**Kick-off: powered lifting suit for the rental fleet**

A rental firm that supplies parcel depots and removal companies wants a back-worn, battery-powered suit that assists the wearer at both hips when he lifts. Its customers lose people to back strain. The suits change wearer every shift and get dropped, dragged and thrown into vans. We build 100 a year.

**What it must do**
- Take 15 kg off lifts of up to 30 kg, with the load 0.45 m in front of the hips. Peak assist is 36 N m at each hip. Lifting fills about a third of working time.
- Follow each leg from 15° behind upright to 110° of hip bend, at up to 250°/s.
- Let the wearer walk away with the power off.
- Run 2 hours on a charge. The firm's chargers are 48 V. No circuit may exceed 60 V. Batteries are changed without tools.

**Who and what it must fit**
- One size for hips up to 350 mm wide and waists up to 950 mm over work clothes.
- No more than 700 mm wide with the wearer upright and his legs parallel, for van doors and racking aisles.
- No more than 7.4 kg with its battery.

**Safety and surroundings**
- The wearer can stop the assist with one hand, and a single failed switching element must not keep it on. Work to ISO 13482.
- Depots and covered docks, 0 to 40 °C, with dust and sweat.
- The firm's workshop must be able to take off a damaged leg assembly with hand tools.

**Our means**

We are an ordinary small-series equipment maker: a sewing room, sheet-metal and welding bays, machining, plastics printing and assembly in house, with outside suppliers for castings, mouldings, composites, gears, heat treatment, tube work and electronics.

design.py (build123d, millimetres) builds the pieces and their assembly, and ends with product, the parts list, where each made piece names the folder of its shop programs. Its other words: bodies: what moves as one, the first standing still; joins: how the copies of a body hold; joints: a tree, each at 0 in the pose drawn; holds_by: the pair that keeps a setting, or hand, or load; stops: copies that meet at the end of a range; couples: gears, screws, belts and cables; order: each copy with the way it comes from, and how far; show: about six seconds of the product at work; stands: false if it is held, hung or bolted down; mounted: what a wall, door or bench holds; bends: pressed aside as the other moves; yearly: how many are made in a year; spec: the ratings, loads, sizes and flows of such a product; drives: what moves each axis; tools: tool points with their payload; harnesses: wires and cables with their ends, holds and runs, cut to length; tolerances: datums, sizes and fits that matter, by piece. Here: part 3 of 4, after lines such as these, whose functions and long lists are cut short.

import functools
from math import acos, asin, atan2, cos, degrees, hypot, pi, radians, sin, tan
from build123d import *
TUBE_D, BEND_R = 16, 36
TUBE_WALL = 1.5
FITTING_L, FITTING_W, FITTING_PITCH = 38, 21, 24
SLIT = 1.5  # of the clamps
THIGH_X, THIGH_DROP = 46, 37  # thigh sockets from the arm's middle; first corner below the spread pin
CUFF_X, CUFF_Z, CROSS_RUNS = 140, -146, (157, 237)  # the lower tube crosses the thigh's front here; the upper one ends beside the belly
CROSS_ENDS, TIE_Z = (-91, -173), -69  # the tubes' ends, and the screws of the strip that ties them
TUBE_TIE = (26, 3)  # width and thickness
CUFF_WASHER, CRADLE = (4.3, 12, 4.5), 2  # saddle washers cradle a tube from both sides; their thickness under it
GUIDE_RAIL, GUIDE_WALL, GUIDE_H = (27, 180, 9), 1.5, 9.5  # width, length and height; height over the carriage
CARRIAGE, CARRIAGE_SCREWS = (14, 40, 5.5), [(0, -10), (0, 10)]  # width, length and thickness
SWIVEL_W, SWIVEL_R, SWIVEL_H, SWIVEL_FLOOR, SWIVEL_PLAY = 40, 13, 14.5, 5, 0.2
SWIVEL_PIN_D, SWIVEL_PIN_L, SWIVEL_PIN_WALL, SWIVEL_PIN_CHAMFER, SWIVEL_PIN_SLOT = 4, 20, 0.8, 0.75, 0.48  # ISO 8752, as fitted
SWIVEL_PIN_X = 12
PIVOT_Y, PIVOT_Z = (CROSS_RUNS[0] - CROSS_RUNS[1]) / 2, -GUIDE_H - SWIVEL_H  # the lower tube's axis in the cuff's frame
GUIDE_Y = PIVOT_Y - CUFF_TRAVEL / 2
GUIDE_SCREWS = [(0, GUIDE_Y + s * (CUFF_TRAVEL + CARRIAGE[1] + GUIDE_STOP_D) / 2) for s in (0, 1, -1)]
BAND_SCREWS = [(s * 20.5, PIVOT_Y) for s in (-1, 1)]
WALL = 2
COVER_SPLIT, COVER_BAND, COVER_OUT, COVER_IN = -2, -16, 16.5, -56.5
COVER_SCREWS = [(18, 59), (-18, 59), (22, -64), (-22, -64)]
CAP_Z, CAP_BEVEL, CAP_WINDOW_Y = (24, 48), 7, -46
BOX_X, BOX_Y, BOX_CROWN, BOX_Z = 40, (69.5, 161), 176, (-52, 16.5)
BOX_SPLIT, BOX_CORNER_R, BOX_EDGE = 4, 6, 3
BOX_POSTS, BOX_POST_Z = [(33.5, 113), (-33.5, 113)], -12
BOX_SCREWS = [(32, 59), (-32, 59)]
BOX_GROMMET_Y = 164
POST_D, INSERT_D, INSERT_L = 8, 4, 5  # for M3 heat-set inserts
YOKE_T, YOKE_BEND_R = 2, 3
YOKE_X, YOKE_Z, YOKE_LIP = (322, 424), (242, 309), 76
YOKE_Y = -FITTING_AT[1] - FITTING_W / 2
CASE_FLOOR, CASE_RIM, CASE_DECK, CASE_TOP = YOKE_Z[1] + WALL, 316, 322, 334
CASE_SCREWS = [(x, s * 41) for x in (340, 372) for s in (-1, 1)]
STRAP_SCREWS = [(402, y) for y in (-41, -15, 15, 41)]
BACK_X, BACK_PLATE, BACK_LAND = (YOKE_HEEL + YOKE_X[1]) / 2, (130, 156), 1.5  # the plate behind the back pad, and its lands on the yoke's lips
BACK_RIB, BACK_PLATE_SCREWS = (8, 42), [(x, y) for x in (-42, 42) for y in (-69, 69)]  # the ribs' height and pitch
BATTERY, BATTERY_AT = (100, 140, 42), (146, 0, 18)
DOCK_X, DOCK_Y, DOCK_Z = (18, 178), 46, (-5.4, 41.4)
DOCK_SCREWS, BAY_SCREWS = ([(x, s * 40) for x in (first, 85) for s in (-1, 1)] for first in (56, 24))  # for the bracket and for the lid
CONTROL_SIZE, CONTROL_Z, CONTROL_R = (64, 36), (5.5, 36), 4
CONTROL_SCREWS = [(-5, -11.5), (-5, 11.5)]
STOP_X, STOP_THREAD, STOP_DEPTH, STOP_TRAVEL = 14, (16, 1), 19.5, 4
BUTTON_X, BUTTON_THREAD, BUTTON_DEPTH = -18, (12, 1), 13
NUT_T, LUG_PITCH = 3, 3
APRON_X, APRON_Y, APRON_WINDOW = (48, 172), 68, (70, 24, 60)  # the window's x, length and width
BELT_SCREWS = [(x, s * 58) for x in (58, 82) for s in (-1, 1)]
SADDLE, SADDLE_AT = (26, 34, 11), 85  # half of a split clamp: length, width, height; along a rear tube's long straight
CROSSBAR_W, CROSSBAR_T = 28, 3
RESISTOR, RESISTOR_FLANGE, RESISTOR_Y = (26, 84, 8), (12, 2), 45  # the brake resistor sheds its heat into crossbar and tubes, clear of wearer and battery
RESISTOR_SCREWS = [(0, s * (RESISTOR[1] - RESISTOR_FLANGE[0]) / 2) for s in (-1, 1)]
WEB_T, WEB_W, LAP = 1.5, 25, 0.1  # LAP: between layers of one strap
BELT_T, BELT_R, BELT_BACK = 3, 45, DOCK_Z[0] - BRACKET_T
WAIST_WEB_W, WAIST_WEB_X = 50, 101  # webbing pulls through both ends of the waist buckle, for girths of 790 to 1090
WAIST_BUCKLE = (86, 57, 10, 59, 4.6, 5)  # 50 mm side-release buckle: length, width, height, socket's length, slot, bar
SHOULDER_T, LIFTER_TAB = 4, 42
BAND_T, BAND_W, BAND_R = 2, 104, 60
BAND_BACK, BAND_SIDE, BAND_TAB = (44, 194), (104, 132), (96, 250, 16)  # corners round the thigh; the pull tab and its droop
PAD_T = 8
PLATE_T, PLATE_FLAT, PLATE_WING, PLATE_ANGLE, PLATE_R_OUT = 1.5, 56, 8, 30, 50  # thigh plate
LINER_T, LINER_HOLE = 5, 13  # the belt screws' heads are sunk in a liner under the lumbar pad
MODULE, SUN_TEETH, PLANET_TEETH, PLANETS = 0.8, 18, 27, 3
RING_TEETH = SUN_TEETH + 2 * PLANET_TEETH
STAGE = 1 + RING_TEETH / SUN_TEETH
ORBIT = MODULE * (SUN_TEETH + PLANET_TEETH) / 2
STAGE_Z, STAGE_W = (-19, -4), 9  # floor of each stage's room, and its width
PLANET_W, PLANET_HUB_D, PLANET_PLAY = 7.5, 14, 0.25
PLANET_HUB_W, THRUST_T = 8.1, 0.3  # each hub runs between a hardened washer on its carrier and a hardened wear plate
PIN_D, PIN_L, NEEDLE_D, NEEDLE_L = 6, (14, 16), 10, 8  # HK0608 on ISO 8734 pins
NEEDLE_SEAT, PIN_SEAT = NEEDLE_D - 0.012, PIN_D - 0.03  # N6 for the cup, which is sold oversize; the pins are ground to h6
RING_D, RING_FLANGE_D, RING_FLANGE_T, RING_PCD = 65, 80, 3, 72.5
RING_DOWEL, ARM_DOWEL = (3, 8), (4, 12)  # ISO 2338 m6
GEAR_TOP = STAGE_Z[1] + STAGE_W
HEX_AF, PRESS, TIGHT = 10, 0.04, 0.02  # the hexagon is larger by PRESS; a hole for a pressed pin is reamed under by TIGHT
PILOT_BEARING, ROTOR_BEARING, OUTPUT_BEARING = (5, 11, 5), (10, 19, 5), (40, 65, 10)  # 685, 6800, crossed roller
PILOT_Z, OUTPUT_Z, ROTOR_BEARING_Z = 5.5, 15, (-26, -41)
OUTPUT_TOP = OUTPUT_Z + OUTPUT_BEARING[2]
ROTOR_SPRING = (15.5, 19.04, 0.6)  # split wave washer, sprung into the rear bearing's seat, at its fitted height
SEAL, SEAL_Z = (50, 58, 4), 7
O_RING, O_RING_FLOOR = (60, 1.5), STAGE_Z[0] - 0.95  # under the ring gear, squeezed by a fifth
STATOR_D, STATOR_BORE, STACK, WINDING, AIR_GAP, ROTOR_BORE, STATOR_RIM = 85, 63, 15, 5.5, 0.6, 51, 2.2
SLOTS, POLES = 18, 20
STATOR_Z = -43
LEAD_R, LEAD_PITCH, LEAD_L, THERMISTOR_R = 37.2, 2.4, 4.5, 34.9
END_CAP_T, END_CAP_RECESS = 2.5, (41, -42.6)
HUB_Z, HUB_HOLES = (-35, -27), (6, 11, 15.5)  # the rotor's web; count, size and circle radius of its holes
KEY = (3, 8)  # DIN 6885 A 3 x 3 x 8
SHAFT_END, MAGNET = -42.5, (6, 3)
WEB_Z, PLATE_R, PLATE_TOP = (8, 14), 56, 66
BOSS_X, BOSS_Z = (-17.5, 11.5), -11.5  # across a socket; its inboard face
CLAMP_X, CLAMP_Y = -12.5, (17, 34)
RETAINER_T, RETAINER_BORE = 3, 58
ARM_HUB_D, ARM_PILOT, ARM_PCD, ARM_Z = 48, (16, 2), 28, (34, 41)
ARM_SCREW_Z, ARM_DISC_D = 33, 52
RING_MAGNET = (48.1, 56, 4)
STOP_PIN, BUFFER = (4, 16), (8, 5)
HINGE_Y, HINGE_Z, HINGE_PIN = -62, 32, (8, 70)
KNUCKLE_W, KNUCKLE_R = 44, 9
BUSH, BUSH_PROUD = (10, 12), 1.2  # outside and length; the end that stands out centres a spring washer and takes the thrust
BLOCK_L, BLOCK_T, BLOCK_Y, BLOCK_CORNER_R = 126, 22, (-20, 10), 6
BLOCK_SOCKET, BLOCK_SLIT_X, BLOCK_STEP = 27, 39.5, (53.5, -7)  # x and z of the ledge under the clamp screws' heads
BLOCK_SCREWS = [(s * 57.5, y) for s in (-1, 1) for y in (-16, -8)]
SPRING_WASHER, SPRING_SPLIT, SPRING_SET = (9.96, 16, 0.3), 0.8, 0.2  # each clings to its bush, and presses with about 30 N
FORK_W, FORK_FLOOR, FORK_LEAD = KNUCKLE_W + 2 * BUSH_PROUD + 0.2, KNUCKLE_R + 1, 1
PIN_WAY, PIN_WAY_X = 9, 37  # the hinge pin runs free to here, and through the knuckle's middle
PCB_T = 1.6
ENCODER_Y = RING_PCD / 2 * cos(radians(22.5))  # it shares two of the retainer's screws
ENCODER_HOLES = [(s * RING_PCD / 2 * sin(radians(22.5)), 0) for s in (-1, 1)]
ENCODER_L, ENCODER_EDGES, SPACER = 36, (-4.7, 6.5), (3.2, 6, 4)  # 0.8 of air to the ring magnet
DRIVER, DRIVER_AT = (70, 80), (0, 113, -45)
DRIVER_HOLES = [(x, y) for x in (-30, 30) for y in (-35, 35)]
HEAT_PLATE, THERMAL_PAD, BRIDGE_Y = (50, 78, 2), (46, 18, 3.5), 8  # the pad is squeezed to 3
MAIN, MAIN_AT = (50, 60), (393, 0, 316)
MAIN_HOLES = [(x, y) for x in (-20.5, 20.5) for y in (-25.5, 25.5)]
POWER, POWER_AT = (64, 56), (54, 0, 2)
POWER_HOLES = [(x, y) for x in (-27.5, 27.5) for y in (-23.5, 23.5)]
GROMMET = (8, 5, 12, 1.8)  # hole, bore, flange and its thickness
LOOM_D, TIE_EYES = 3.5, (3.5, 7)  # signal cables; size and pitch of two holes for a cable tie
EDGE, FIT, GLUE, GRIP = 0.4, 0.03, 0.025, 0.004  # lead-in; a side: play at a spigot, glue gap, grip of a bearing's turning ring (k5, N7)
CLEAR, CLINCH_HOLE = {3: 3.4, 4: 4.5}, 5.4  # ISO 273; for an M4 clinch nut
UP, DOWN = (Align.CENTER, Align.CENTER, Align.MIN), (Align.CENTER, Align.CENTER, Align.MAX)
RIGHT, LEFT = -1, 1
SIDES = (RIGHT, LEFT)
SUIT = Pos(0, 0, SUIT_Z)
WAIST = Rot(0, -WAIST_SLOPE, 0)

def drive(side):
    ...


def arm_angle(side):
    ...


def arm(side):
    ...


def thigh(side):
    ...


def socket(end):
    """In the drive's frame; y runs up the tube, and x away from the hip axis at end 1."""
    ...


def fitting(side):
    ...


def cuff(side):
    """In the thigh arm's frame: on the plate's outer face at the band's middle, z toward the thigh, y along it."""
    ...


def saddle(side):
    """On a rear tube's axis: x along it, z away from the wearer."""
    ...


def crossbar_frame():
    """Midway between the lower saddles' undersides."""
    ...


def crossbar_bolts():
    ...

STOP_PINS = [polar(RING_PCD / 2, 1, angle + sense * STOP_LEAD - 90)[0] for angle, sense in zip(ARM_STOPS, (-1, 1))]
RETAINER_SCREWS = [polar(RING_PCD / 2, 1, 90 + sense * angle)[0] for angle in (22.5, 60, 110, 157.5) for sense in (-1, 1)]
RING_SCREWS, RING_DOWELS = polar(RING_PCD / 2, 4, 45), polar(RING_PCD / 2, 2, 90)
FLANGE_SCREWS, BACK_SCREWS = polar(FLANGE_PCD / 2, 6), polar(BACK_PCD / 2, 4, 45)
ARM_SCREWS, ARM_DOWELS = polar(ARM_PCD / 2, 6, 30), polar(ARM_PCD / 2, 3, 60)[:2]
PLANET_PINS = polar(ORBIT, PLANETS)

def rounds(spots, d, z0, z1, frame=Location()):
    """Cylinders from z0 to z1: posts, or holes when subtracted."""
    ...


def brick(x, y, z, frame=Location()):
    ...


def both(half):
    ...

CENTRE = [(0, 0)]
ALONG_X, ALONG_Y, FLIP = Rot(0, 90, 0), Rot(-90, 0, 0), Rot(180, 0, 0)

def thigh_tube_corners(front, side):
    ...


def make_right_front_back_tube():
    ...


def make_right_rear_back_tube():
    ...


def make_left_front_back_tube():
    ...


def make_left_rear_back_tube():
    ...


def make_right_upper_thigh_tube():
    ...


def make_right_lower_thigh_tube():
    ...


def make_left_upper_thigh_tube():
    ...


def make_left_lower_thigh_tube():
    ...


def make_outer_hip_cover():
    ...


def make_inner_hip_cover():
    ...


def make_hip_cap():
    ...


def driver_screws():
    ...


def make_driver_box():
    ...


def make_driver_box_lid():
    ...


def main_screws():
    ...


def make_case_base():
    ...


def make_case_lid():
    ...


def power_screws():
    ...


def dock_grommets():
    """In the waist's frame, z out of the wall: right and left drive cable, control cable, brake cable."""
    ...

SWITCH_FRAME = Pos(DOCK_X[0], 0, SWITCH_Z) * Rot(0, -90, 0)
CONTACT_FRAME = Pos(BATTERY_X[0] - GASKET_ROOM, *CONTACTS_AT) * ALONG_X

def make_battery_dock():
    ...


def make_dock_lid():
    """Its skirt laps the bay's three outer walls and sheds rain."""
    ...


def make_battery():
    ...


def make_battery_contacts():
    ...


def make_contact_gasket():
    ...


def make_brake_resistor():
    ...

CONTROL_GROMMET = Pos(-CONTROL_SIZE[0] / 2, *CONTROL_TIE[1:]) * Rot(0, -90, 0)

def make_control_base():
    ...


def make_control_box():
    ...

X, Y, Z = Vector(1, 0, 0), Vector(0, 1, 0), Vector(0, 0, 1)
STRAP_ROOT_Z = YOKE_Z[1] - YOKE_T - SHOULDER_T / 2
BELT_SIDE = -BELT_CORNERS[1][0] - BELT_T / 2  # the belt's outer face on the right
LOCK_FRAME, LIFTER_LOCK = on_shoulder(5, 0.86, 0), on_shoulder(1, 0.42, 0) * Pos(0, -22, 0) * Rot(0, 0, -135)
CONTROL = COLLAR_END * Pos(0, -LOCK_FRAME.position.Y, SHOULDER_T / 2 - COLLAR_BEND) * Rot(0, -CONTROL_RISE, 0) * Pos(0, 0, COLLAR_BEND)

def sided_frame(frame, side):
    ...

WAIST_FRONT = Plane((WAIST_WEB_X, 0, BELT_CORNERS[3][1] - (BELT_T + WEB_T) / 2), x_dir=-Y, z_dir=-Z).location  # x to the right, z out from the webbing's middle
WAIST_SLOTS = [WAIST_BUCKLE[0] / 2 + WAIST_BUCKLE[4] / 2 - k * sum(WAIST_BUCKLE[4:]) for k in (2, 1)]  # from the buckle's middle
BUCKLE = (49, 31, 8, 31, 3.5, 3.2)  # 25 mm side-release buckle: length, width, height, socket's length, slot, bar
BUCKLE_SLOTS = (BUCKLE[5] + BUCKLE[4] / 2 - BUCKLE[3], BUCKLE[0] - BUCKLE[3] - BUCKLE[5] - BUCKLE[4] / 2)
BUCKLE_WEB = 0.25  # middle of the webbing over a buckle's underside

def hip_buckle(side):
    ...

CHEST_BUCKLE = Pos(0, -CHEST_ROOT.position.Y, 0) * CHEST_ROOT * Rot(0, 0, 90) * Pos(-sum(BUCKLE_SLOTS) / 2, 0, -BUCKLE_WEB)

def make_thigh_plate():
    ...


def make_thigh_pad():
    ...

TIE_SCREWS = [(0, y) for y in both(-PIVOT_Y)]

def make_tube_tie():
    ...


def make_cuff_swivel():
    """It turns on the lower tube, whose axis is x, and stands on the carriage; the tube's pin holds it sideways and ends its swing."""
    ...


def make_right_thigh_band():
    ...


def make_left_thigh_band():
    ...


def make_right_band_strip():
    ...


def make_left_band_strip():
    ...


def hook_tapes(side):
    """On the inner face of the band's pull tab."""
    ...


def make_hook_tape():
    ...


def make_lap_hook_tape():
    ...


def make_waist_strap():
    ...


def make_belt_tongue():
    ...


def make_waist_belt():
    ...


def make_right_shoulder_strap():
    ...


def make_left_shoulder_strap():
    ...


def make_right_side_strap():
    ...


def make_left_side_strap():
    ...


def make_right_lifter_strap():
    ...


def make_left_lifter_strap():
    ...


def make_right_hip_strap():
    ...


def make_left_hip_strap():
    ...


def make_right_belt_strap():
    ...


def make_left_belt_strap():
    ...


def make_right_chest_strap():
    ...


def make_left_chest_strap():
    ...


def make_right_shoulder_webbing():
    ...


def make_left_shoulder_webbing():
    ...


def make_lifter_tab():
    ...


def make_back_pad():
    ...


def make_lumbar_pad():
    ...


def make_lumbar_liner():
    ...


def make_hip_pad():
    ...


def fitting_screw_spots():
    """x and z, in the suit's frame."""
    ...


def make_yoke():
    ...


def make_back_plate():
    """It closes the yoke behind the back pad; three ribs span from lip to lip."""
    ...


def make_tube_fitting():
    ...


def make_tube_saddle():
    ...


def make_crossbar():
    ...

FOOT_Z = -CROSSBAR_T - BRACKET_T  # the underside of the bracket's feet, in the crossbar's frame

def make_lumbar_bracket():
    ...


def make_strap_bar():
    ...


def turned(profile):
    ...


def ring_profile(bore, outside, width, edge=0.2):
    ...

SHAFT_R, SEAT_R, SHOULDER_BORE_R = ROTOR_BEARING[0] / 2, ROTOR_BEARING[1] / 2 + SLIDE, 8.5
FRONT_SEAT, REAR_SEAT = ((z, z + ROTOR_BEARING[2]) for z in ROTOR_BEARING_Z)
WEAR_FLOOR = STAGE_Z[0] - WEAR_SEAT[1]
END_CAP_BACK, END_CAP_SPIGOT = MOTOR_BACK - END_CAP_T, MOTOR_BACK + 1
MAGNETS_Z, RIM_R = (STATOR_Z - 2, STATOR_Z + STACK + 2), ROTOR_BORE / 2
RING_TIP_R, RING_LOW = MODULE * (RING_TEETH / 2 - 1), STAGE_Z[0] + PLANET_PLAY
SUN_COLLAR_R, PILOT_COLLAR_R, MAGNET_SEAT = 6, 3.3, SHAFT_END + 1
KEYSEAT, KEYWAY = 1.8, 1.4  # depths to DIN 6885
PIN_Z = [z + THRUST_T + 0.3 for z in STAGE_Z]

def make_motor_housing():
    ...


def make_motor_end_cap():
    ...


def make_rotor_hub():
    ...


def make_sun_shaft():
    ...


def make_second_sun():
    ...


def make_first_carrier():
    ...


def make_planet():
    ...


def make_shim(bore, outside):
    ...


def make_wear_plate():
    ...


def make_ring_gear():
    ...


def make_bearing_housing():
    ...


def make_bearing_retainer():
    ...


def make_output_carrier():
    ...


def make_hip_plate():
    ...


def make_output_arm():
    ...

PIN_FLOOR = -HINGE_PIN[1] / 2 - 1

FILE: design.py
def make_thigh_block():
    (low, top), (step_x, step_z) = BLOCK_Y, BLOCK_STEP
    with BuildPart() as block:
        add(brick(both(BLOCK_L / 2), BLOCK_Y, both(BLOCK_T / 2)))
        fillet(block.edges().filter_by(Axis.Y), BLOCK_CORNER_R)
        add(rounds([(x, 0) for x in both(THIGH_X)], TUBE_D, low, low + BLOCK_SOCKET, ALONG_Y), mode=Mode.SUBTRACT)
        chamfer(block.edges().group_by(Axis.Y)[0], EDGE)
        add(brick(both(FORK_W / 2), (-FORK_FLOOR, top), both(BLOCK_T)), mode=Mode.SUBTRACT)
        chamfer(block.edges().filter_by(Axis.Z).group_by(Axis.Y)[-1].filter_by_position(Axis.X, *both(THIGH_X)), FORK_LEAD)
        add(rounds(CENTRE, HINGE_PIN[0] - TIGHT, PIN_FLOOR, BLOCK_L, ALONG_X) + rounds(CENTRE, CLEAR[4], -BLOCK_L, 0, ALONG_X), mode=Mode.SUBTRACT)
        add(ALONG_X * turned([(0, PIN_WAY_X - PIN_WAY / 2 * tan(radians(20))), (PIN_WAY / 2, PIN_WAY_X), (PIN_WAY / 2, BLOCK_L), (0, BLOCK_L)]), mode=Mode.SUBTRACT)  # its cone leads the pin in
        for end in (-1, 1):  # each socket is a slit clamp
            add([brick((end * BLOCK_SLIT_X, end * BLOCK_L), BLOCK_Y, both(SLIT / 2)), brick((end * step_x, end * BLOCK_L), BLOCK_Y, (-BLOCK_T, step_z))], mode=Mode.SUBTRACT)
        add(rounds(BLOCK_SCREWS, CLEAR[4], step_z, 0) + rounds(BLOCK_SCREWS, 4, SLIT / 4, BLOCK_T), mode=Mode.SUBTRACT)
    return block.part


# ---- Boards
def bare_board(size, holes, notches=(), middle=0):
    with BuildPart() as board:
        with BuildSketch():
            with Locations((0, middle)):
                RectangleRounded(*size, 2)
        extrude(amount=PCB_T)
        add(rounds(holes, 3.2, 0, PCB_T) + rounds(notches, POST_D + 4, 0, PCB_T), mode=Mode.SUBTRACT)
    return board.part


def make_driver_board():
    return bare_board(DRIVER, DRIVER_HOLES, [(x, y - DRIVER_AT[1]) for x, y in BOX_POSTS])


def make_main_board():
    return bare_board(MAIN, MAIN_HOLES)


def make_power_board():
    return bare_board(POWER, POWER_HOLES)


def make_encoder_board():
    return bare_board((ENCODER_L, ENCODER_EDGES[1] - ENCODER_EDGES[0]), ENCODER_HOLES, middle=sum(ENCODER_EDGES) / 2)


def make_heat_plate():
    with BuildPart() as plate:
        with BuildSketch():
            RectangleRounded(*HEAT_PLATE[:2], 3)
        extrude(amount=HEAT_PLATE[2])
    return plate.part


def make_thermal_pad():
    with BuildPart() as pad:
        with BuildSketch():
            RectangleRounded(*THERMAL_PAD[:2], 1)
        extrude(amount=THERMAL_PAD[2])
    return pad.part


# ---- Bought parts
def make_stator():
    with BuildPart() as stack:
        add(turned(ring_profile(STATOR_BORE, STATOR_D, STACK, 0.3)))
        with PolarLocations(STATOR_BORE / 2, SLOTS):
            Box(2.4, 1.2, STACK, align=UP, mode=Mode.SUBTRACT)  # slot mouths between the teeth
    return stack.part


def make_windings():
    outer, inner = STATOR_D / 2 - STATOR_RIM, STATOR_BORE / 2 + 1.3
    with BuildPart() as windings:
        for root, tip in ((0, -WINDING), (STACK, STACK + WINDING)):
            add(turned([(inner, root), (outer, root), (outer, tip, 1.6), (inner, tip, 1.6)]))
            with Locations((0, 0, tip)), PolarLocations((outer + inner) / 2, SLOTS):
                Box(outer - inner + 2, 1, WINDING * 1.5, mode=Mode.SUBTRACT)  # between the coils
        for spots, d in (([(k * LEAD_PITCH, LEAD_R) for k in (-1, 0, 1)], 2), ([(x, THERMISTOR_R) for x in both(0.5)], 0.7)):
            add(rounds(spots, d, STACK + WINDING, STACK + WINDING + LEAD_L))
    return windings.part

def make_magnet_ring():
    outer, height = STATOR_BORE / 2 - AIR_GAP, MAGNETS_Z[1] - MAGNETS_Z[0]
    with BuildPart() as ring:
        add(turned(ring_profile(ROTOR_BORE, 2 * outer, height, 0.3)))
        with PolarLocations(outer, POLES):
            Box(6, 0.5, height, align=UP, mode=Mode.SUBTRACT)  # between the magnets
    return ring.part


ROLLER_CIRCLE, ROLLER = 26, 2.7


def make_crossed_roller_outer():
    r, width = ROLLER_CIRCLE + 0.25, OUTPUT_BEARING[2]
    return turned([(r, 0), (OUTPUT_BEARING[1] / 2, 0, 0.5), (OUTPUT_BEARING[1] / 2, width, 0.5), (r, width), (r, width / 2 + ROLLER), (r + ROLLER, width / 2), (r, width / 2 - ROLLER)])


def make_crossed_roller_inner():
    r, width = ROLLER_CIRCLE - 0.25, OUTPUT_BEARING[2]
    return turned([(OUTPUT_BEARING[0] / 2, 0, 0.5), (r, 0), (r, width / 2 - ROLLER - 0.4), (r + ROLLER + 0.4, width / 2), (r, width / 2 + ROLLER + 0.4), (r, width), (OUTPUT_BEARING[0] / 2, width, 0.5)])


def make_ball_bearing_inner(bore, outside, width):
    return turned(ring_profile(bore, bore + 0.32 * (outside - bore), width, 0.3))


def make_ball_bearing_outer(bore, outside, width):
    return turned(ring_profile(bore + 0.36 * (outside - bore), outside, width, 0.3))


def make_needle_cup():
    r, z, lip = (NEEDLE_SEAT + TIGHT) / 2, NEEDLE_L / 2, PIN_D / 2 + 0.3
    return turned([(lip, -z), (r, -z, 0.3), (r, z, 0.3), (lip, z), (lip, z - 0.5), (r - 0.5, z - 0.5), (r - 0.5, 0.5 - z), (lip, 0.5 - z)])


def make_needles():
    circle = (PIN_D + 1.5) / 2
    with BuildPart() as needles:
        Cylinder(circle + 0.4, NEEDLE_L - 1.2)  # the cage
        Cylinder(circle - 0.3, NEEDLE_L, mode=Mode.SUBTRACT)
        with PolarLocations(circle, 12):
            Cylinder(0.74, NEEDLE_L - 2.2)
    return needles.part


def make_lip_seal():
    shaft, seat, width = SEAL[0] / 2, SEAL[1] / 2, SEAL[2]
    return turned([(seat, 0), (seat, width, 0.3), (shaft + 0.8, width), (shaft, 1), (shaft + 0.8, 0.6), (shaft + 1.6, width - 1), (seat - 1, width - 1), (seat - 1, 0)])


def make_ring(bore, outside, width):
    return turned(ring_profile(bore, outside, width, 0.1))


def make_o_ring():
    with BuildPart() as ring:
        Torus(sum(O_RING) / 2, O_RING[1] / 2)
    return ring.part


def make_pin(d, length):
    return turned([(0, 0), (d / 2, 0, 0.3), (d / 2, length, 0.3), (0, length)])


def make_key():
    with BuildPart() as key:
        with BuildSketch(Plane.YZ):
            SlotOverall(KEY[1], KEY[0], rotation=90)
        extrude(amount=KEY[0])
    return key.part


def make_hinge_bush():
    return turned(ring_profile(HINGE_PIN[0], *BUSH))


def make_spring_washer():
    """Split and bowed; its crown bears on the knuckle and its two ends on the fork."""
    bore, outside, t = SPRING_WASHER
    rise = (FORK_W - KNUCKLE_W) / 2 - t
    with BuildPart() as washer:
        with BuildSketch(Plane.XZ):
            with BuildLine():
                under, over = (ThreePointArc((-outside / 2, rise + z), (0, z - SPRING_SET), (outside / 2, rise + z)) for z in (0, t))
                add([under, over, *(Edge.make_line(under @ end, over @ end) for end in (0, 1))])
            make_face()
        extrude(amount=outside, both=True)
        Cylinder(outside / 2 - 0.01, outside, mode=Mode.INTERSECT)
        Cylinder(bore / 2, outside, mode=Mode.SUBTRACT)
        add(brick(both(SPRING_SPLIT / 2), (0, outside), both(outside)), mode=Mode.SUBTRACT)
    return washer.part


def make_saddle_washer():
    with BuildPart() as washer:
        add(make_ring(*CUFF_WASHER))
        with Locations((0, 0, CRADLE + TUBE_D / 2)):
            Cylinder(TUBE_D / 2, TUBE_D, rotation=(0, 90, 0), mode=Mode.SUBTRACT)
    return washer.part


def make_swivel_pin():
    with BuildPart() as pin:
        with Locations((0, 0, -SWIVEL_PIN_L / 2)):
            Cylinder(SWIVEL_PIN_D / 2, SWIVEL_PIN_L)
            chamfer(pin.edges().filter_by(GeomType.CIRCLE), SWIVEL_PIN_CHAMFER, 0.5 * SWIVEL_PIN_WALL)
            Cylinder(SWIVEL_PIN_D / 2 - SWIVEL_PIN_WALL, SWIVEL_PIN_L, mode=Mode.SUBTRACT)
        with Locations((0, -SWIVEL_PIN_D / 2, -SWIVEL_PIN_L / 2)):
            Box(SWIVEL_PIN_SLOT, SWIVEL_PIN_D, SWIVEL_PIN_L, mode=Mode.SUBTRACT)
    return pin.part


def make_guide_rail():
    width, length, height = GUIDE_RAIL
    with BuildPart() as rail:
        Box(*GUIDE_RAIL, align=UP)
        chamfer(rail.edges().group_by(Axis.Z)[-1], 1)
        add(brick(both(width / 2 - GUIDE_WALL), both(length), (GUIDE_WALL, height - GUIDE_WALL)), mode=Mode.SUBTRACT)
        add(brick(both(CARRIAGE[0] / 2 + 0.5), both(length), (GUIDE_WALL, height)), mode=Mode.SUBTRACT)
        add(rounds([(x, y - GUIDE_Y) for x, y in GUIDE_SCREWS], CLEAR[4], 0, GUIDE_WALL), mode=Mode.SUBTRACT)
    return rail.part


def make_guide_carriage():
    (width, length, thick), play = CARRIAGE, 0.1
    with BuildPart() as carriage:
        add(brick(both(GUIDE_RAIL[0] / 2 - GUIDE_WALL - play), both(length / 2), (GUIDE_WALL + play, GUIDE_RAIL[2] - GUIDE_WALL - play)))
        add(brick(both(width / 2), both(length / 2), (GUIDE_H - thick, GUIDE_H)))
        add(brick(both(width / 2 - WALL), both(length), (0, GUIDE_H - thick)), mode=Mode.SUBTRACT)  # it passes over a button head
        add(rounds(CARRIAGE_SCREWS, 4, 0, GUIDE_H), mode=Mode.SUBTRACT)
    return carriage.part


def make_grommet():
    hole, bore, flange, t = GROMMET
    return turned([(bore / 2, t, 0.4), (flange / 2, t, 0.7), (flange / 2, 0), (hole / 2, 0), (hole / 2, -WALL), (flange / 2, -WALL), (flange / 2, -WALL - t, 0.7), (bore / 2, -WALL - t, 0.4)])


def make_tube_plug(hole=0):
    rib, sleeve = TUBE_D / 2 - TUBE_WALL + 0.15, TUBE_D / 2 - TUBE_WALL - 1.2  # the ribs bend back in the tube
    ribs = [point for z in (2.4, 5, 7.6) for point in ((sleeve, z), (rib, z), (rib, z + 0.9), (sleeve, z + 0.9))]
    return turned([(hole / 2, -1.5), (TUBE_D / 2, -1.5, 0.8), (TUBE_D / 2, 0), (sleeve, 0), *ribs, (sleeve, 10), (sleeve - 1.2, 10), (sleeve - 1.2, 0), (hole / 2, 0)])


def make_clinch_nut():
    return turned([(2, -0.9), (CLINCH_HOLE / 2, -0.9), (CLINCH_HOLE / 2, 0), (3.95, 0), (3.95, 2), (2, 2)])


def make_insert(d, length):
    return turned([(d / 2, -length), (d / 2 + 0.5, -length), (d / 2 + 0.5, 0), (d / 2, 0)])


@functools.cache
def make_screw(name):
    standard, size = name.split(" M")
    d, length = map(float, size.split("x"))
    shank = [(0, -length), (d / 2, -length, 0.12 * d)]
    head = {"ISO4762": [(d / 2, 0), (0.75 * d + 0.5, 0), (0.75 * d + 0.5, d, 0.1 * d)],
            "ISO7380": [(d / 2, 0), (0.95 * d, 0), (0.95 * d, 0.1 * d), (0.8 * d, 0.32 * d), (0.45 * d, 0.55 * d)],
            "ISO10642": [(d / 2, -0.62 * d), (1.12 * d, 0)]}[standard]
    top = head[-1][1]
    with BuildPart() as screw:
        add(turned([*shank, *head, (0, top)]))
        with BuildSketch(Plane.XY.offset(top)):
            RegularPolygon(0.25 * d + (0.5 if standard == "ISO4762" else 0.25), 6, major_radius=False)
        extrude(amount=-0.4 * d, mode=Mode.SUBTRACT)
    return screw.part


def make_buckle_socket():
    _, width, height, length, slot, bar = BUCKLE
    deep, mouth, wall = length - 1.6 * bar - slot, 6, 1.4
    with BuildPart() as shell:
        with BuildSketch():
            RectangleRounded(length, width, 3, align=(Align.MAX, Align.CENTER))
            with Locations(*[(-13.4, s * width * 0.62) for s in (-1, 1)]):  # bays where fingers reach the prongs
                Ellipse(6.9, 8.4, mode=Mode.SUBTRACT)
        extrude(amount=height)
        with BuildSketch(Plane.XZ):
            Polygon((0, 0), (0, height), (-deep * 0.7, height), (-length, 0.72 * height), (-length, 0.28 * height), (-deep * 0.7, 0), align=None)
        extrude(amount=width, both=True, mode=Mode.INTERSECT)
        add([brick((-deep, 0), both(0.42 * width), (wall, height - wall)), brick((-20, -mouth), both(width), (wall, height - wall))], mode=Mode.SUBTRACT)
        add(brick(both(slot / 2), both(WEB_W / 2 + 0.5), (0, height), Pos(BUCKLE_SLOTS[0], 0)), mode=Mode.SUBTRACT)
    return shell.part


def make_buckle_plug():
    whole, width, height, length, slot, bar = BUCKLE
    with BuildPart() as plug:
        with BuildSketch(Plane.XZ):
            Polygon((0.1, 0), (3.6, 0), (whole - length, 0.3 * height), (whole - length, 0.7 * height), (3.6, height), (0.1, height), align=None)
        extrude(amount=width / 2, both=True)
        fillet(plug.edges().group_by(Axis.X)[-1].filter_by(Axis.Z), 3)
        with BuildSketch(Plane.XY.offset(1.6)):  # two prongs, each with a shoulder behind the socket's mouth, and a guide
            Polygon((1, 10), (1, 12.8), (-6.2, 12.8), (-6.2, 15.5), (-13.7, 14.6), (-21.4, 7.4), (-21.4, 5.3), (-13.7, 10), align=None)
            mirror(about=Plane.XZ)
            with Locations((-8, 0)):
                Rectangle(18, 3.7)
        extrude(amount=height - 3.2)
        add([brick(both(slot / 2), both(WEB_W / 2 + 0.5), (0, height), Pos(BUCKLE_SLOTS[1] - k * (bar + slot), 0)) for k in (0, 1)], mode=Mode.SUBTRACT)
        add(brick((BUCKLE_SLOTS[1] - bar - slot, whole), both(WEB_W / 2 + 0.5), (0, 2.8)), mode=Mode.SUBTRACT)  # two layers pass under the bars
    return plug.part


WAIST_MOUTH = WAIST_BUCKLE[3] - WAIST_BUCKLE[0] / 2


def waist_buckle_ways(end):
    """Two slots for the webbing, and room for its two layers under the bars."""
    length, _, height, _, slot, _ = WAIST_BUCKLE
    inside = both(WAIST_WEB_W / 2 + 0.5)
    return [*(brick(both(slot / 2), inside, (0, height), Pos(end * x, 0)) for x in WAIST_SLOTS), brick((end * WAIST_SLOTS[0], end * length), inside, (0, 2.8))]


def waist_buckle_half(end):
    length, width, height, *_ = WAIST_BUCKLE
    side = [(WAIST_MOUTH + end * LAP / 2, 0), (end * WAIST_SLOTS[0], 0), (end * length / 2, 0.3 * height)]
    with BuildPart() as half:
        with BuildSketch(Plane.XZ):
            Polygon(*side, *[(x, height - z) for x, z in side[::-1]], align=None)
        extrude(amount=width / 2, both=True)
        fillet(half.edges().group_by(Axis((0, 0, 0), X * end))[-1].filter_by(Axis.Z), 3)
        add(waist_buckle_ways(end), mode=Mode.SUBTRACT)
    return half.part


def make_waist_buckle_socket():
    (_, width, height, *_), mouth, wall = WAIST_BUCKLE, Pos(WAIST_MOUTH, 0), 1.8
    with BuildPart() as shell:
        add(waist_buckle_half(-1))
        with BuildSketch():
            with Locations(*[(WAIST_MOUTH - 21, s * width * 0.62) for s in (-1, 1)]):  # bays where fingers reach the prongs
                Ellipse(11, 15)
        extrude(amount=height, mode=Mode.SUBTRACT)
        add([brick(x, both(half), (wall, height - wall), mouth) for x, half in (((-36, 0), 0.42 * width), ((-32, -9), width))], mode=Mode.SUBTRACT)
    return shell.part


def make_waist_buckle_plug():
    with BuildPart() as plug:
        add(waist_buckle_half(1))
        with BuildSketch(Plane((WAIST_MOUTH, 0, 2))):  # two prongs, each with a shoulder behind the socket's mouth, and a guide
            Polygon((1, 18.6), (1, 23.7), (-9.2, 23.7), (-9.2, 28.5), (-22, 26.8), (-35, 13.7), (-35, 9.7), (-22, 18.6), align=None)
            mirror(about=Plane.XZ)
            with Locations((-14, 0)):
                Rectangle(30, 6.8)
        extrude(amount=WAIST_BUCKLE[2] - 4)
    return plug.part


def make_ladder_lock():
    inside = both(WEB_W / 2 + 0.5)
    with BuildPart() as lock:
        with BuildSketch():
            RectangleRounded(32, 32, 4)
        extrude(amount=5.5)
        fillet(lock.edges().group_by(Axis.Z)[-1], 1)
        add([brick(x, inside, (0, 6)) for x in ((-12.5, -9), (-5.5, -1), (3, 12))], mode=Mode.SUBTRACT)
        add([brick((-3, 16), inside, (0, 2 * WEB_T + LAP)), brick((-16, -9), inside, (0, WEB_T + LAP))], mode=Mode.SUBTRACT)
    return lock.part


SWITCH_TABS, SWITCH_DEPTH, ROCKER_R = [(0, -3.5), (0, 3.5)], 14, 8.3


def make_switch_body():
    with BuildPart() as body:
        add(turned([(0, -SWITCH_DEPTH), (9.85, -SWITCH_DEPTH), (9.85, 0), (11.5, 0), (11.5, 2, 0.8), (0, 2)]))
        with BuildSketch(Plane.XZ):  # sprung wings catch behind the wall
            Polygon((9, -WALL), (9, 1 - SWITCH_DEPTH), (9.6, 1 - SWITCH_DEPTH), (10.5, -WALL - 0.6), (10.5, -WALL), align=None)
            mirror(about=Plane.YZ)
        extrude(amount=2.5, both=True)
        Sphere(ROCKER_R + 0.2, mode=Mode.SUBTRACT)
        with Locations(*[(x, y, -SWITCH_DEPTH) for x, y in SWITCH_TABS]):
            Box(4.8, 0.8, 8, align=DOWN)
    return body.part


def make_switch_rocker():
    with BuildPart() as rocker:
        Sphere(ROCKER_R)
        with BuildSketch(Plane.YZ):
            Polygon((-9, -5.5), (9, -2.5), (9, 5), (0, 1.8), (-9, 1.8), align=None)
        extrude(amount=9, both=True, mode=Mode.INTERSECT)
    return rocker.part


STEM_D, STOP_COLLAR = 10, 7


def make_stop_switch():
    r = STOP_THREAD[0] / 2
    with BuildPart() as body:
        add(turned([(0, 4 - STOP_DEPTH), (r, 4 - STOP_DEPTH, 0.5), (r, 0), (11, 0), (11, STOP_COLLAR, 1), (0, STOP_COLLAR)]))
        add(rounds(CENTRE, STEM_D + 0.1, -STOP_TRAVEL, STOP_COLLAR), mode=Mode.SUBTRACT)
        with Locations((0, 0, -STOP_DEPTH)), GridLocations(0, LUG_PITCH, 1, 4):
            Box(2.8, 0.5, 4, align=UP)
    return body.part


def make_stop_mushroom():
    rim = STOP_COLLAR + STOP_TRAVEL
    with BuildPart() as button:
        add(rounds(CENTRE, STEM_D, 0, rim) + rounds(CENTRE, 30, rim, rim + 8))
        fillet(button.edges().group_by(Axis.Z)[-1], 5)
    return button.part


def make_assist_button():
    r = BUTTON_THREAD[0] / 2
    return turned([(0, -BUTTON_DEPTH), (r, -BUTTON_DEPTH, 0.5), (r, 0), (r + 1.5, 0), (r + 1.5, 2, 1), (0, 2)])


def make_panel_nut(d, pitch):
    with BuildPart() as nut:
        with BuildSketch():
            RegularPolygon(d / 2 + 1.5 * pitch, 6, major_radius=False)
            Circle(d / 2, mode=Mode.SUBTRACT)
        extrude(amount=-NUT_T)
    return nut.part


# ---- Places
SCREWS = {  # class 10.9; all but those in the plastic covers' inserts are set with medium thread locker
    "Flange screw": "ISO10642 M4x16", "Retainer screw": "ISO7380 M3x10", "Ring screw": "ISO4762 M3x10", "End cap screw": "ISO7380 M3x8",
    "Joint encoder screw": "ISO7380 M3x16", "Motor encoder screw": "ISO7380 M3x10", "Arm screw": "ISO4762 M4x16", "Clamp screw": "ISO4762 M4x20",
    "Cover screw": "ISO10642 M3x14", "Cap screw": "ISO10642 M4x16", "Box screw": "ISO7380 M4x10", "Box lid screw": "ISO4762 M3x8",
    "Driver screw": "ISO7380 M3x6", "Block screw": "ISO4762 M4x16", "Cuff screw": "ISO7380 M4x25", "Fitting screw": "ISO7380 M4x25",
    "Crossbar bolt": "ISO7380 M4x30", "Dock screw": "ISO7380 M3x8", "Dock lid screw": "ISO7380 M3x8", "Belt screw": "ISO7380 M4x8",
    "Power board screw": "ISO7380 M3x6", "Main board screw": "ISO7380 M3x6", "Case screw": "ISO7380 M3x10", "Strap screw": "ISO7380 M4x12",
    "Control screw": "ISO7380 M3x8", "Rail screw": "ISO7380 M4x6", "Rail stop screw": "ISO4762 M4x6", "Band screw": "ISO7380 M4x6",
    "Swivel screw": "ISO10642 M4x10", "Back plate screw": "ISO10642 M4x10", "Resistor screw": "ISO7380 M4x8"}
SIDE_NAME = {RIGHT: "right", LEFT: "left"}
TURN_OVER = Rot(0, 180, 0)
JOINT_ENCODER = Pos(0, ENCODER_Y, OUTPUT_TOP + RETAINER_T + SPACER[2])
MOTOR_ENCODER = Pos(0, 0, END_CAP_RECESS[1] - SPACER[2]) * TURN_OVER
DOCK, BAR, CHEST = SUIT * WAIST, SUIT * crossbar_frame(), SUIT * CONTROL
BELT_INSIDE, STRAP_UNDER = BELT_BACK - BELT_T, STRAP_ROOT_Z - SHOULDER_T / 2 - YOKE_T
WASHER = (4.3, 12, 1)  # ISO 7093
CUFF_TOP = -TUBE_D - 2 * CRADLE
BACK, BRAKE, FRONT = SUIT * Pos(BACK_X, 0, YOKE_Z[0] - BACK_LAND - WALL), BAR * Pos(0, RESISTOR_Y), DOCK * WAIST_FRONT


def shaft_angle(side, stages):
    """Of what turns so many stages before the output."""
    return arm_angle(side) * STAGE ** stages


def shaft(side, stages):
    return drive(side) * Rot(0, 0, shaft_angle(side, stages))


def planet_places(side):
    places = []
    for z, carrier in zip(STAGE_Z, (shaft_angle(side, 1), shaft_angle(side, 0))):
        for angle in (carrier + 360 * k / PLANETS for k in range(PLANETS)):
            places.append(SUIT * drive(side) * Rot(0, 0, angle) * Pos(ORBIT, 0, z + STAGE_W / 2) * Rot(0, 0, -angle * RING_TEETH / PLANET_TEETH))
    return places


def placed(frames, piece, z=0, spots=CENTRE, turn=Location()):
    return [frame * Pos(x, y, z) * turn * piece for frame in frames for x, y in spots]


def screws(name, frames, z, spots=CENTRE, turn=Location()):
    return placed(frames, make_screw(SCREWS[name]), z, spots, turn)


DRIVES, ARMS, THIGHS = ([SUIT * frame(s) for s in SIDES] for frame in (drive, arm, thigh))
CARRIERS, ROTORS = ([SUIT * shaft(s, stages) for s in SIDES] for stages in (1, 2))
CUFFS = [SUIT * thigh(s) * cuff(s) for s in SIDES]
TIES = [frame * Pos(s * (CUFF_Z - TIE_Z), 0, PIVOT_Z + TUBE_D / 2 + CRADLE) for frame, s in zip(CUFFS, SIDES)]
PIVOTS = [frame * Pos(0, PIVOT_Y, PIVOT_Z) * Rot(0, 0, 90 - 90 * s) for frame, s in zip(CUFFS, SIDES)]  # x toward the tube's end
PLANET_PLACES = [place for s in SIDES for place in planet_places(s)]
ENCODERS = [frame * place for frame in DRIVES for place in (JOINT_ENCODER, MOTOR_ENCODER)]
CLAMPS = [frame * socket(end) * Pos(end * CLAMP_X, y, 0) for frame in DRIVES for end in (-1, 1) for y in CLAMP_Y]
KNUCKLE_ENDS = [frame * Pos(0, HINGE_Y, HINGE_Z) * Rot(0, 90 * end, 0) for frame in ARMS for end in (-1, 1)]
STOPS = [frame * Pos(pin) for frame in DRIVES for pin in STOP_PINS]
TUBE_TOPS = [SUIT * fitting(s) * Pos(FITTING_L, 0, 0) * Rot(0, -90, 0) for s in SIDES]
CHEEKS = [SUIT * Pos(x, 0, z) * Rot(-90 * s, 0, 0) for s in SIDES for x, z in fitting_screw_spots()]
BUCKLES = [SUIT * hip_buckle(RIGHT), SUIT * hip_buckle(LEFT), SUIT * CHEST_BUCKLE]
LOCKS = [SUIT * sided_frame(frame, s) for s in SIDES for frame in (LOCK_FRAME, LIFTER_LOCK)]
LAPS = [frame * Pos(-s, 0, BAND_BACK[1] + BAND_T / 2) * Rot(0, 0, 90) for frame, s in zip(CUFFS, SIDES)]
GROMMETS = [frame * Pos(0, BOX_GROMMET_Y, BOX_Z[0]) * FLIP for frame in DRIVES] + [DOCK * g for g in dock_grommets()] + [CHEST * CONTROL_GROMMET]
STOP_FRAME, BUTTON_FRAME = (CHEST * Pos(x, 0, CONTROL_Z[1]) for x in (STOP_X, BUTTON_X))

if __name__ == "__main__":
    insert, nut = make_insert(3, INSERT_L), make_clinch_nut()
    assembly = Compound(children=[
        *placed(DRIVES, make_hip_plate()),  # Hip plate
        *placed(DRIVES, make_bearing_housing()),  # Bearing housing
        *placed(DRIVES, make_bearing_retainer(), OUTPUT_TOP),  # Bearing retainer
        *placed(DRIVES, make_crossed_roller_outer(), OUTPUT_Z),  # Output bearing outer ring
        *placed(ARMS, make_crossed_roller_inner(), OUTPUT_Z),  # Output bearing inner ring
        *placed(DRIVES, make_lip_seal(), SEAL_Z),  # Lip seal
        *placed(STOPS, make_pin(*STOP_PIN), OUTPUT_TOP + RETAINER_T + BUFFER[1] - STOP_PIN[1]),  # Stop pin
        *placed(STOPS, make_ring(STOP_PIN[0], *BUFFER), OUTPUT_TOP + RETAINER_T),  # Stop buffer
        *placed(DRIVES, make_ring_gear()),  # Ring gear
        *placed(DRIVES, make_o_ring(), (O_RING_FLOOR + RING_LOW) / 2),  # Gear O-ring
        *placed(DRIVES, make_pin(*RING_DOWEL), GEAR_TOP - RING_FLANGE_T, RING_DOWELS),  # Ring dowel
        *placed(ARMS, make_output_carrier()),  # Output carrier
        *placed(ARMS, make_pin(PIN_D, PIN_L[1]), PIN_Z[1], PLANET_PINS),  # Output planet pin
        *placed(ARMS, make_pin(*ARM_DOWEL), OUTPUT_TOP - ARM_DOWEL[1] / 2, ARM_DOWELS),  # Arm dowel
        *placed(ARMS, make_ball_bearing_outer(*PILOT_BEARING), PILOT_Z),  # Pilot bearing outer ring
        *placed(CARRIERS, make_ball_bearing_inner(*PILOT_BEARING), PILOT_Z),  # Pilot bearing inner ring
        *placed(CARRIERS, make_second_sun()),  # Second sun
        *placed(CARRIERS, make_first_carrier()),  # First carrier
        *placed(CARRIERS, make_pin(PIN_D, PIN_L[0]), PIN_Z[0], PLANET_PINS),  # First planet pin
        *placed(PLANET_PLACES, make_planet()),  # Planet
        *placed(PLANET_PLACES, make_needle_cup()),  # Needle cup
        *placed(PLANET_PLACES, make_needles()),  # Needles
        *placed(PLANET_PLACES, make_shim(PIN_D + 0.1, PLANET_HUB_D), STAGE_W / 2 - THRUST_T),  # Thrust washer
        *placed([f for drive_frame, carrier in zip(DRIVES, CARRIERS) for f in (drive_frame * Pos(0, 0, WEAR_FLOOR), carrier * Pos(0, 0, STAGE_Z[1]))], make_wear_plate()),  # Wear plate
        *placed(DRIVES, make_motor_housing()),  # Motor housing
        *placed(DRIVES, make_motor_end_cap()),  # Motor end cap
        *placed(DRIVES, make_stator(), STATOR_Z),  # Stator
        *placed(DRIVES, make_windings(), STATOR_Z),  # Windings
        *placed(ROTORS, make_magnet_ring(), MAGNETS_Z[0]),  # Rotor
        *placed(ROTORS, make_rotor_hub()),  # Rotor hub
        *placed(ROTORS, make_sun_shaft()),  # Sun shaft
        *placed(ROTORS, make_key(), sum(HUB_Z) / 2, [(SHAFT_R - KEYSEAT, 0)]),  # Key
        *placed([f * Pos(0, 0, z) for f in ROTORS for z in (HUB_Z[1], REAR_SEAT[1])], make_ring(10.1, 13, 1)),  # Rotor shim
        *placed([f * Pos(0, 0, z) for f in ROTORS for z in ROTOR_BEARING_Z], make_ball_bearing_inner(*ROTOR_BEARING)),  # Rotor bearing inner ring
        *placed([f * Pos(0, 0, z) for f in DRIVES for z in ROTOR_BEARING_Z], make_ball_bearing_outer(*ROTOR_BEARING)),  # Rotor bearing outer ring
        *placed(DRIVES, make_ring(*ROTOR_SPRING), REAR_SEAT[0] - ROTOR_SPRING[2]),  # Rotor wave washer
        *placed(ROTORS, make_pin(*MAGNET), MAGNET_SEAT - MAGNET[1]),  # Encoder magnet
        *placed(ARMS, make_ring(*RING_MAGNET), ARM_Z[0] - RING_MAGNET[2]),  # Encoder ring magnet
        *placed(ENCODERS, make_encoder_board()),  # Encoder board
        *placed(ENCODERS, make_ring(*SPACER), -SPACER[2], ENCODER_HOLES),  # Encoder spacer
        *placed(ARMS, make_output_arm()),  # Output arm
        *placed(KNUCKLE_ENDS, make_hinge_bush(), KNUCKLE_W / 2 + BUSH_PROUD - BUSH[1]),  # Hinge bush
        *placed(KNUCKLE_ENDS, make_spring_washer(), KNUCKLE_W / 2),  # Hinge washer
        *placed(THIGHS, make_thigh_block()),  # Thigh block
        *placed([f * ALONG_X for f in THIGHS], make_pin(*HINGE_PIN), -HINGE_PIN[1] / 2),  # Hinge pin
        THIGHS[0] * make_right_upper_thigh_tube(),  # Right upper thigh tube
        THIGHS[0] * make_right_lower_thigh_tube(),  # Right lower thigh tube
        THIGHS[1] * make_left_upper_thigh_tube(),  # Left upper thigh tube
        THIGHS[1] * make_left_lower_thigh_tube(),  # Left lower thigh tube
        *placed([f * Pos(thigh_tube_corners(front, s)[-1]) for f, s in zip(THIGHS, SIDES) for front in (True, False)], make_tube_plug()),  # Tube plug
        *placed(CUFFS, make_thigh_plate()),  # Thigh plate
        *placed(CUFFS, nut, PLATE_T, GUIDE_SCREWS + BAND_SCREWS),  # Cuff nut
        *placed(TIES, make_tube_tie()),  # Tube tie
        *placed(TIES, nut, TUBE_TIE[1], TIE_SCREWS),  # Tie nut
        *placed([f * Pos(hole) * seat for f in TIES for seat in (FLIP, Pos(0, 0, CUFF_TOP)) for hole in TIE_SCREWS], make_saddle_washer()),  # Cuff washer
        *placed(PIVOTS, make_cuff_swivel()),  # Cuff swivel
        *placed(PIVOTS, make_swivel_pin(), TUBE_D / 2 - 0.3, [(SWIVEL_PIN_X, 0)]),  # Swivel pin
        *placed(CUFFS, make_guide_rail(), spots=[(0, GUIDE_Y)], turn=TURN_OVER),  # Guide rail
        *placed(CUFFS, make_guide_carriage(), spots=[(0, PIVOT_Y)], turn=TURN_OVER),  # Guide carriage
        *placed(CUFFS, make_ring(*WASHER), -BAND_T - WASHER[2], BAND_SCREWS),  # Band washer
        *placed(CUFFS, make_thigh_pad()),  # Thigh pad
        CUFFS[0] * make_right_thigh_band(),  # Right thigh band
        CUFFS[1] * make_left_thigh_band(),  # Left thigh band
        CUFFS[0] * make_right_band_strip(),  # Right band strip
        CUFFS[1] * make_left_band_strip(),  # Left band strip
        *placed([f * tape for f, s in zip(CUFFS, SIDES) for tape in hook_tapes(s)], make_hook_tape()),  # Hook tape
        *placed(LAPS, make_lap_hook_tape()),  # Lap hook tape
        SUIT * make_right_front_back_tube(),  # Right front back tube
        SUIT * make_right_rear_back_tube(),  # Right rear back tube
        SUIT * make_left_front_back_tube(),  # Left front back tube
        SUIT * make_left_rear_back_tube(),  # Left rear back tube
        *placed([SUIT * fitting(s) for s in SIDES], make_tube_fitting()),  # Tube fitting
        *placed(TUBE_TOPS, make_tube_plug(), spots=[(-FITTING_PITCH, 0)]),  # Back tube plug
        *placed(TUBE_TOPS, make_tube_plug(LOOM_D + 0.2)),  # Loom bush
        SUIT * make_yoke(),  # Yoke
        *placed(CHEEKS, nut, YOKE_Y - YOKE_T, turn=FLIP),  # Fitting nut
        *placed([SUIT], nut, YOKE_Z[1], STRAP_SCREWS),  # Strap nut
        SUIT * Pos(STRAP_SCREWS[0][0], 0, STRAP_UNDER) * make_strap_bar(),  # Strap bar
        BACK * make_back_plate(),  # Back plate
        *placed([BACK], nut, WALL + BACK_LAND + YOKE_T, BACK_PLATE_SCREWS),  # Back plate nut
        BAR * make_crossbar(),  # Crossbar
        BRAKE * make_brake_resistor(),  # Brake resistor
        *placed([BRAKE], nut, -CROSSBAR_T, RESISTOR_SCREWS, FLIP),  # Resistor nut
        *placed([SUIT * saddle(s) * turn for turn in (FLIP, Location()) for s in SIDES], make_tube_saddle()),  # Tube saddle
        DOCK * make_lumbar_bracket(),  # Lumbar bracket
        *placed([BAR], nut, FOOT_Z, crossbar_bolts(), FLIP),  # Crossbar nut
        *placed([DOCK], nut, DOCK_Z[0], BELT_SCREWS),  # Belt nut
        *placed(DRIVES, make_outer_hip_cover()),  # Outer hip cover
        *placed(DRIVES, make_inner_hip_cover()),  # Inner hip cover

        *placed(DRIVES, insert, WEB_Z[0], COVER_SCREWS),  # Cover insert
        *placed(ARMS, make_hip_cap()),  # Hip cap
        *placed(DRIVES, make_driver_box()),  # Driver box
        *placed(DRIVES, insert, DRIVER_AT[2], driver_screws()),  # Driver insert
        *placed(DRIVES, make_driver_box_lid()),  # Driver box lid
        *placed(DRIVES, insert, BOX_POST_Z, BOX_POSTS, FLIP),  # Box lid insert
        *placed(DRIVES, make_heat_plate(), BOX_Z[0] + WALL, [DRIVER_AT[:2]]),  # Heat plate
        *placed(DRIVES, make_thermal_pad(), DRIVER_AT[2] - THERMAL_PAD[2], [(0, DRIVER_AT[1] + BRIDGE_Y)]),  # Thermal pad
        *placed(DRIVES, make_driver_board(), DRIVER_AT[2], [DRIVER_AT[:2]]),  # Driver board
        *placed(GROMMETS, make_grommet()),  # Grommet
        SUIT * make_case_base(),  # Case base
        *placed([SUIT], insert, MAIN_AT[2], main_screws()),  # Main board insert
        SUIT * Pos(MAIN_AT) * make_main_board(),  # Main board
        SUIT * make_case_lid(),  # Case lid
        *placed([SUIT], insert, CASE_FLOOR, CASE_SCREWS, FLIP),  # Case insert
        DOCK * make_battery_dock(),  # Battery dock
        *placed([DOCK], insert, DOCK_Z[1] - WALL, BAY_SCREWS),  # Dock lid insert
        *placed([DOCK], insert, DOCK_Z[0], DOCK_SCREWS, FLIP),  # Dock insert
        *placed([DOCK], insert, POWER_AT[2], power_screws()),  # Power board insert
        DOCK * Pos(POWER_AT) * make_power_board(),  # Power board
        DOCK * make_dock_lid(),  # Dock lid
        DOCK * SWITCH_FRAME * make_switch_body(),  # Main switch
        DOCK * SWITCH_FRAME * make_switch_rocker(),  # Main switch rocker
        DOCK * Pos(BATTERY_AT) * make_battery(),  # Battery
        DOCK * CONTACT_FRAME * make_battery_contacts(),  # Battery contacts
        DOCK * CONTACT_FRAME * make_contact_gasket(),  # Contact gasket
        CHEST * make_control_base(),  # Control base
        *placed([CHEST], insert, CONTROL_Z[1] - WALL, CONTROL_SCREWS),  # Control insert
        CHEST * make_control_box(),  # Control box
        STOP_FRAME * make_stop_switch(),  # Stop switch
        STOP_FRAME * make_stop_mushroom(),  # Stop switch mushroom
        STOP_FRAME * Pos(0, 0, -WALL) * make_panel_nut(*STOP_THREAD),  # Stop switch nut
        BUTTON_FRAME * make_assist_button(),  # Assist button
        BUTTON_FRAME * Pos(0, 0, -WALL) * make_panel_nut(*BUTTON_THREAD),  # Assist button nut
        DOCK * make_waist_belt(),  # Waist belt
        *placed([FRONT, FRONT * Rot(0, 0, 180)], make_waist_strap()),  # Waist strap
        FRONT * Pos(0, 0, -BUCKLE_WEB) * make_waist_buckle_socket(),  # Waist buckle socket
        FRONT * Pos(0, 0, -BUCKLE_WEB) * make_waist_buckle_plug(),  # Waist buckle plug
        *placed([DOCK * Pos(0, s * (WEB_T / 2 - BELT_SIDE), 0) * Rot(90, 0, 0) for s in SIDES], make_belt_tongue(), -WEB_T / 2),  # Belt tongue
        *placed([DOCK], make_ring(*WASHER), BELT_INSIDE - WASHER[2], BELT_SCREWS),  # Belt washer
        DOCK * Pos(sum(APRON_X) / 2, 0, BELT_INSIDE - LINER_T) * make_lumbar_liner(),  # Lumbar liner
        DOCK * Pos(sum(APRON_X) / 2, 0, BELT_INSIDE - LINER_T - PAD_T) * make_lumbar_pad(),  # Lumbar pad
        *placed(DRIVES, make_hip_pad(), COVER_IN - PAD_T),  # Hip pad
        BACK * Pos(0, 0, -PAD_T) * make_back_pad(),  # Back pad
        SUIT * make_right_shoulder_strap(),  # Right shoulder strap
        SUIT * make_left_shoulder_strap(),  # Left shoulder strap
        SUIT * make_right_side_strap(),  # Right side strap
        SUIT * make_left_side_strap(),  # Left side strap
        SUIT * make_right_lifter_strap(),  # Right lifter strap
        SUIT * make_left_lifter_strap(),  # Left lifter strap
        SUIT * make_right_hip_strap(),  # Right hip strap
        SUIT * make_left_hip_strap(),  # Left hip strap
        SUIT * make_right_belt_strap(),  # Right belt strap
        SUIT * make_left_belt_strap(),  # Left belt strap
        BUCKLES[2] * make_right_chest_strap(),  # Right chest strap
        BUCKLES[2] * make_left_chest_strap(),  # Left chest strap
        SUIT * make_right_shoulder_webbing(),  # Right shoulder webbing
        SUIT * make_left_shoulder_webbing(),  # Left shoulder webbing
        *placed(LOCKS[1::2], make_lifter_tab()),  # Lifter tab
        *placed(BUCKLES, make_buckle_socket()),  # Buckle socket
        *placed(BUCKLES, make_buckle_plug()),  # Buckle plug
        *placed(LOCKS, make_ladder_lock()),  # Ladder lock
        *screws("Flange screw", DRIVES, WEB_Z[1], FLANGE_SCREWS),  # Flange screw
        *screws("Retainer screw", DRIVES, OUTPUT_TOP + RETAINER_T, RETAINER_SCREWS[2:]),  # Retainer screw
        *screws("Ring screw", DRIVES, GEAR_TOP - RING_FLANGE_T, RING_SCREWS, FLIP),  # Ring screw
        *screws("End cap screw", DRIVES, END_CAP_BACK, BACK_SCREWS, FLIP),  # End cap screw
        *screws("Joint encoder screw", ENCODERS[0::2], PCB_T, ENCODER_HOLES),  # Joint encoder screw
        *screws("Motor encoder screw", ENCODERS[1::2], PCB_T, ENCODER_HOLES),  # Motor encoder screw
        *screws("Arm screw", ARMS, ARM_SCREW_Z, ARM_SCREWS),  # Arm screw
        *screws("Clamp screw", CLAMPS, BOSS_Z, turn=FLIP),  # Clamp screw
        *screws("Cover screw", DRIVES, COVER_OUT, COVER_SCREWS),  # Cover screw
        *screws("Cap screw", ARMS, CAP_Z[1]),  # Cap screw
        *screws("Box screw", DRIVES, BOX_SPLIT, BOX_SCREWS, FLIP),  # Box screw
        *screws("Box lid screw", DRIVES, BOX_POST_Z - 3, BOX_POSTS, FLIP),  # Box lid screw
        *screws("Driver screw", DRIVES, DRIVER_AT[2] + PCB_T, driver_screws()),  # Driver screw
        *screws("Block screw", THIGHS, BLOCK_STEP[1], BLOCK_SCREWS, FLIP),  # Block screw
        *screws("Cuff screw", TIES, CUFF_TOP, TIE_SCREWS, FLIP),  # Cuff screw
        *screws("Rail screw", CUFFS, -GUIDE_WALL, GUIDE_SCREWS[:1], FLIP),  # Rail screw
        *screws("Rail stop screw", CUFFS, -GUIDE_WALL, GUIDE_SCREWS[1:], FLIP),  # Rail stop screw
        *screws("Band screw", CUFFS, -BAND_T - WASHER[2], BAND_SCREWS, FLIP),  # Band screw
        *screws("Swivel screw", PIVOTS, SWIVEL_H - SWIVEL_FLOOR, CARRIAGE_SCREWS, FLIP),  # Swivel screw
        *screws("Back plate screw", [BACK], 0, BACK_PLATE_SCREWS, FLIP),  # Back plate screw
        *screws("Resistor screw", [BRAKE], RESISTOR_FLANGE[1], RESISTOR_SCREWS),  # Resistor screw
        *screws("Fitting screw", CHEEKS, YOKE_Y + FITTING_W),  # Fitting screw
        *screws("Crossbar bolt", [BAR], 2 * SADDLE[2], crossbar_bolts()),  # Crossbar bolt
        *screws("Dock screw", [DOCK], BELT_BACK, DOCK_SCREWS, FLIP),  # Dock screw
        *screws("Dock lid screw", [DOCK], DOCK_Z[1], BAY_SCREWS),  # Dock lid screw
        *screws("Belt screw", [DOCK], BELT_INSIDE - WASHER[2], BELT_SCREWS, FLIP),  # Belt screw
        *screws("Power board screw", [DOCK], POWER_AT[2] + PCB_T, power_screws()),  # Power board screw
        *screws("Main board screw", [SUIT], MAIN_AT[2] + PCB_T, main_screws()),  # Main board screw
        *screws("Case screw", [SUIT], YOKE_Z[1] - YOKE_T, CASE_SCREWS, FLIP),  # Case screw
        *screws("Strap screw", [SUIT], STRAP_UNDER, STRAP_SCREWS, FLIP),  # Strap screw
        *screws("Control screw", [CHEST], CONTROL_Z[1], CONTROL_SCREWS),  # Control screw
    ])


# ---- The product
def of(name, side=RIGHT, count=1):
    """The copies of a piece on one side, where each side has count of them."""
    return [f"{name}-{SIDES.index(side) * count + k + 1}" for k in range(count)]


def handed(name, side):
    return [f"{SIDE_NAME[side].title()} {name}-1"]


def joined(copies, others, how):
    return [[a, b, how] for a in copies for b in others]


def put(copies, direction=None, travel=30):
    return {"put": copies, "from": list(direction), "travel": travel} if direction else {"put": copies}


def group(name, steps, direction=None, travel=30):
    return [{"group": name, "steps": steps}, put([f"@{name}"], direction, travel)]


def threaded(copies):
    return {"put": copies, "in_place": "threaded"}


def made(names, material, finish):
    return {name: {"folder": name.lower().replace(" ", "_"), "material": material, "finish": finish} for name in names}


def bought(name, material, finish, grams, **more):
    return {piece: {"bought": name, "material": material, "finish": finish, "grams": g, **more} for piece, g in grams.items()}


def standard(name, *pieces):
    return {piece: {"bought": name} for piece in pieces}


def thread(size, length, male):
    return [{"male": male, "d": size[0], "pitch": size[1], "from": [0, 0, 0], "to": [0, 0, -length]}]


def pair(*names):
    return [f"{hand} {name}" for name in names for hand in ("Right", "Left")]


WHITE, CLOTH = "#f4f4f2", "#26272a fabric"
STOP_SWITCH = "emergency stop switch, hole 16, mushroom 30, latching, pull to release, 2 NC, 1 A 125 V, IP65"
GUIDE = "low-profile linear guide 27 x 9.5, rail 180 with one dry-running carriage 40, 500 N"
PIECES = {
    **made(["Hip plate", "Bearing housing", "Bearing retainer", "Rotor hub", "Tube fitting", "Tube saddle"], "aluminium 6061-T6", "aluminium"),
    **made(["Motor housing", "Motor end cap"], "aluminium 6061-T6", "black anodised aluminium"),
    **made(["Output carrier", "Output arm"], "aluminium 7075-T6", "aluminium"),
    **made(["Thigh block", *pair("upper thigh tube", "lower thigh tube", "front back tube", "rear back tube")], "aluminium 6061-T6", f"{WHITE} paint"),
    **made(["Sun shaft", "Second sun", "Planet"], "case-hardening steel 16MnCr5", "steel"),
    **made(["Ring gear", "First carrier"], "alloy steel 42CrMo4", "steel"),
    **made(["Yoke", "Strap bar", "Thigh plate", "Tube tie"], "aluminium 5052-H32", "#1b1c1e paint"),
    **made(["Crossbar"], "aluminium 5052-H32", f"{WHITE} paint"),
    **made(["Heat plate", "Lumbar bracket"], "aluminium 5052-H32", "aluminium"),
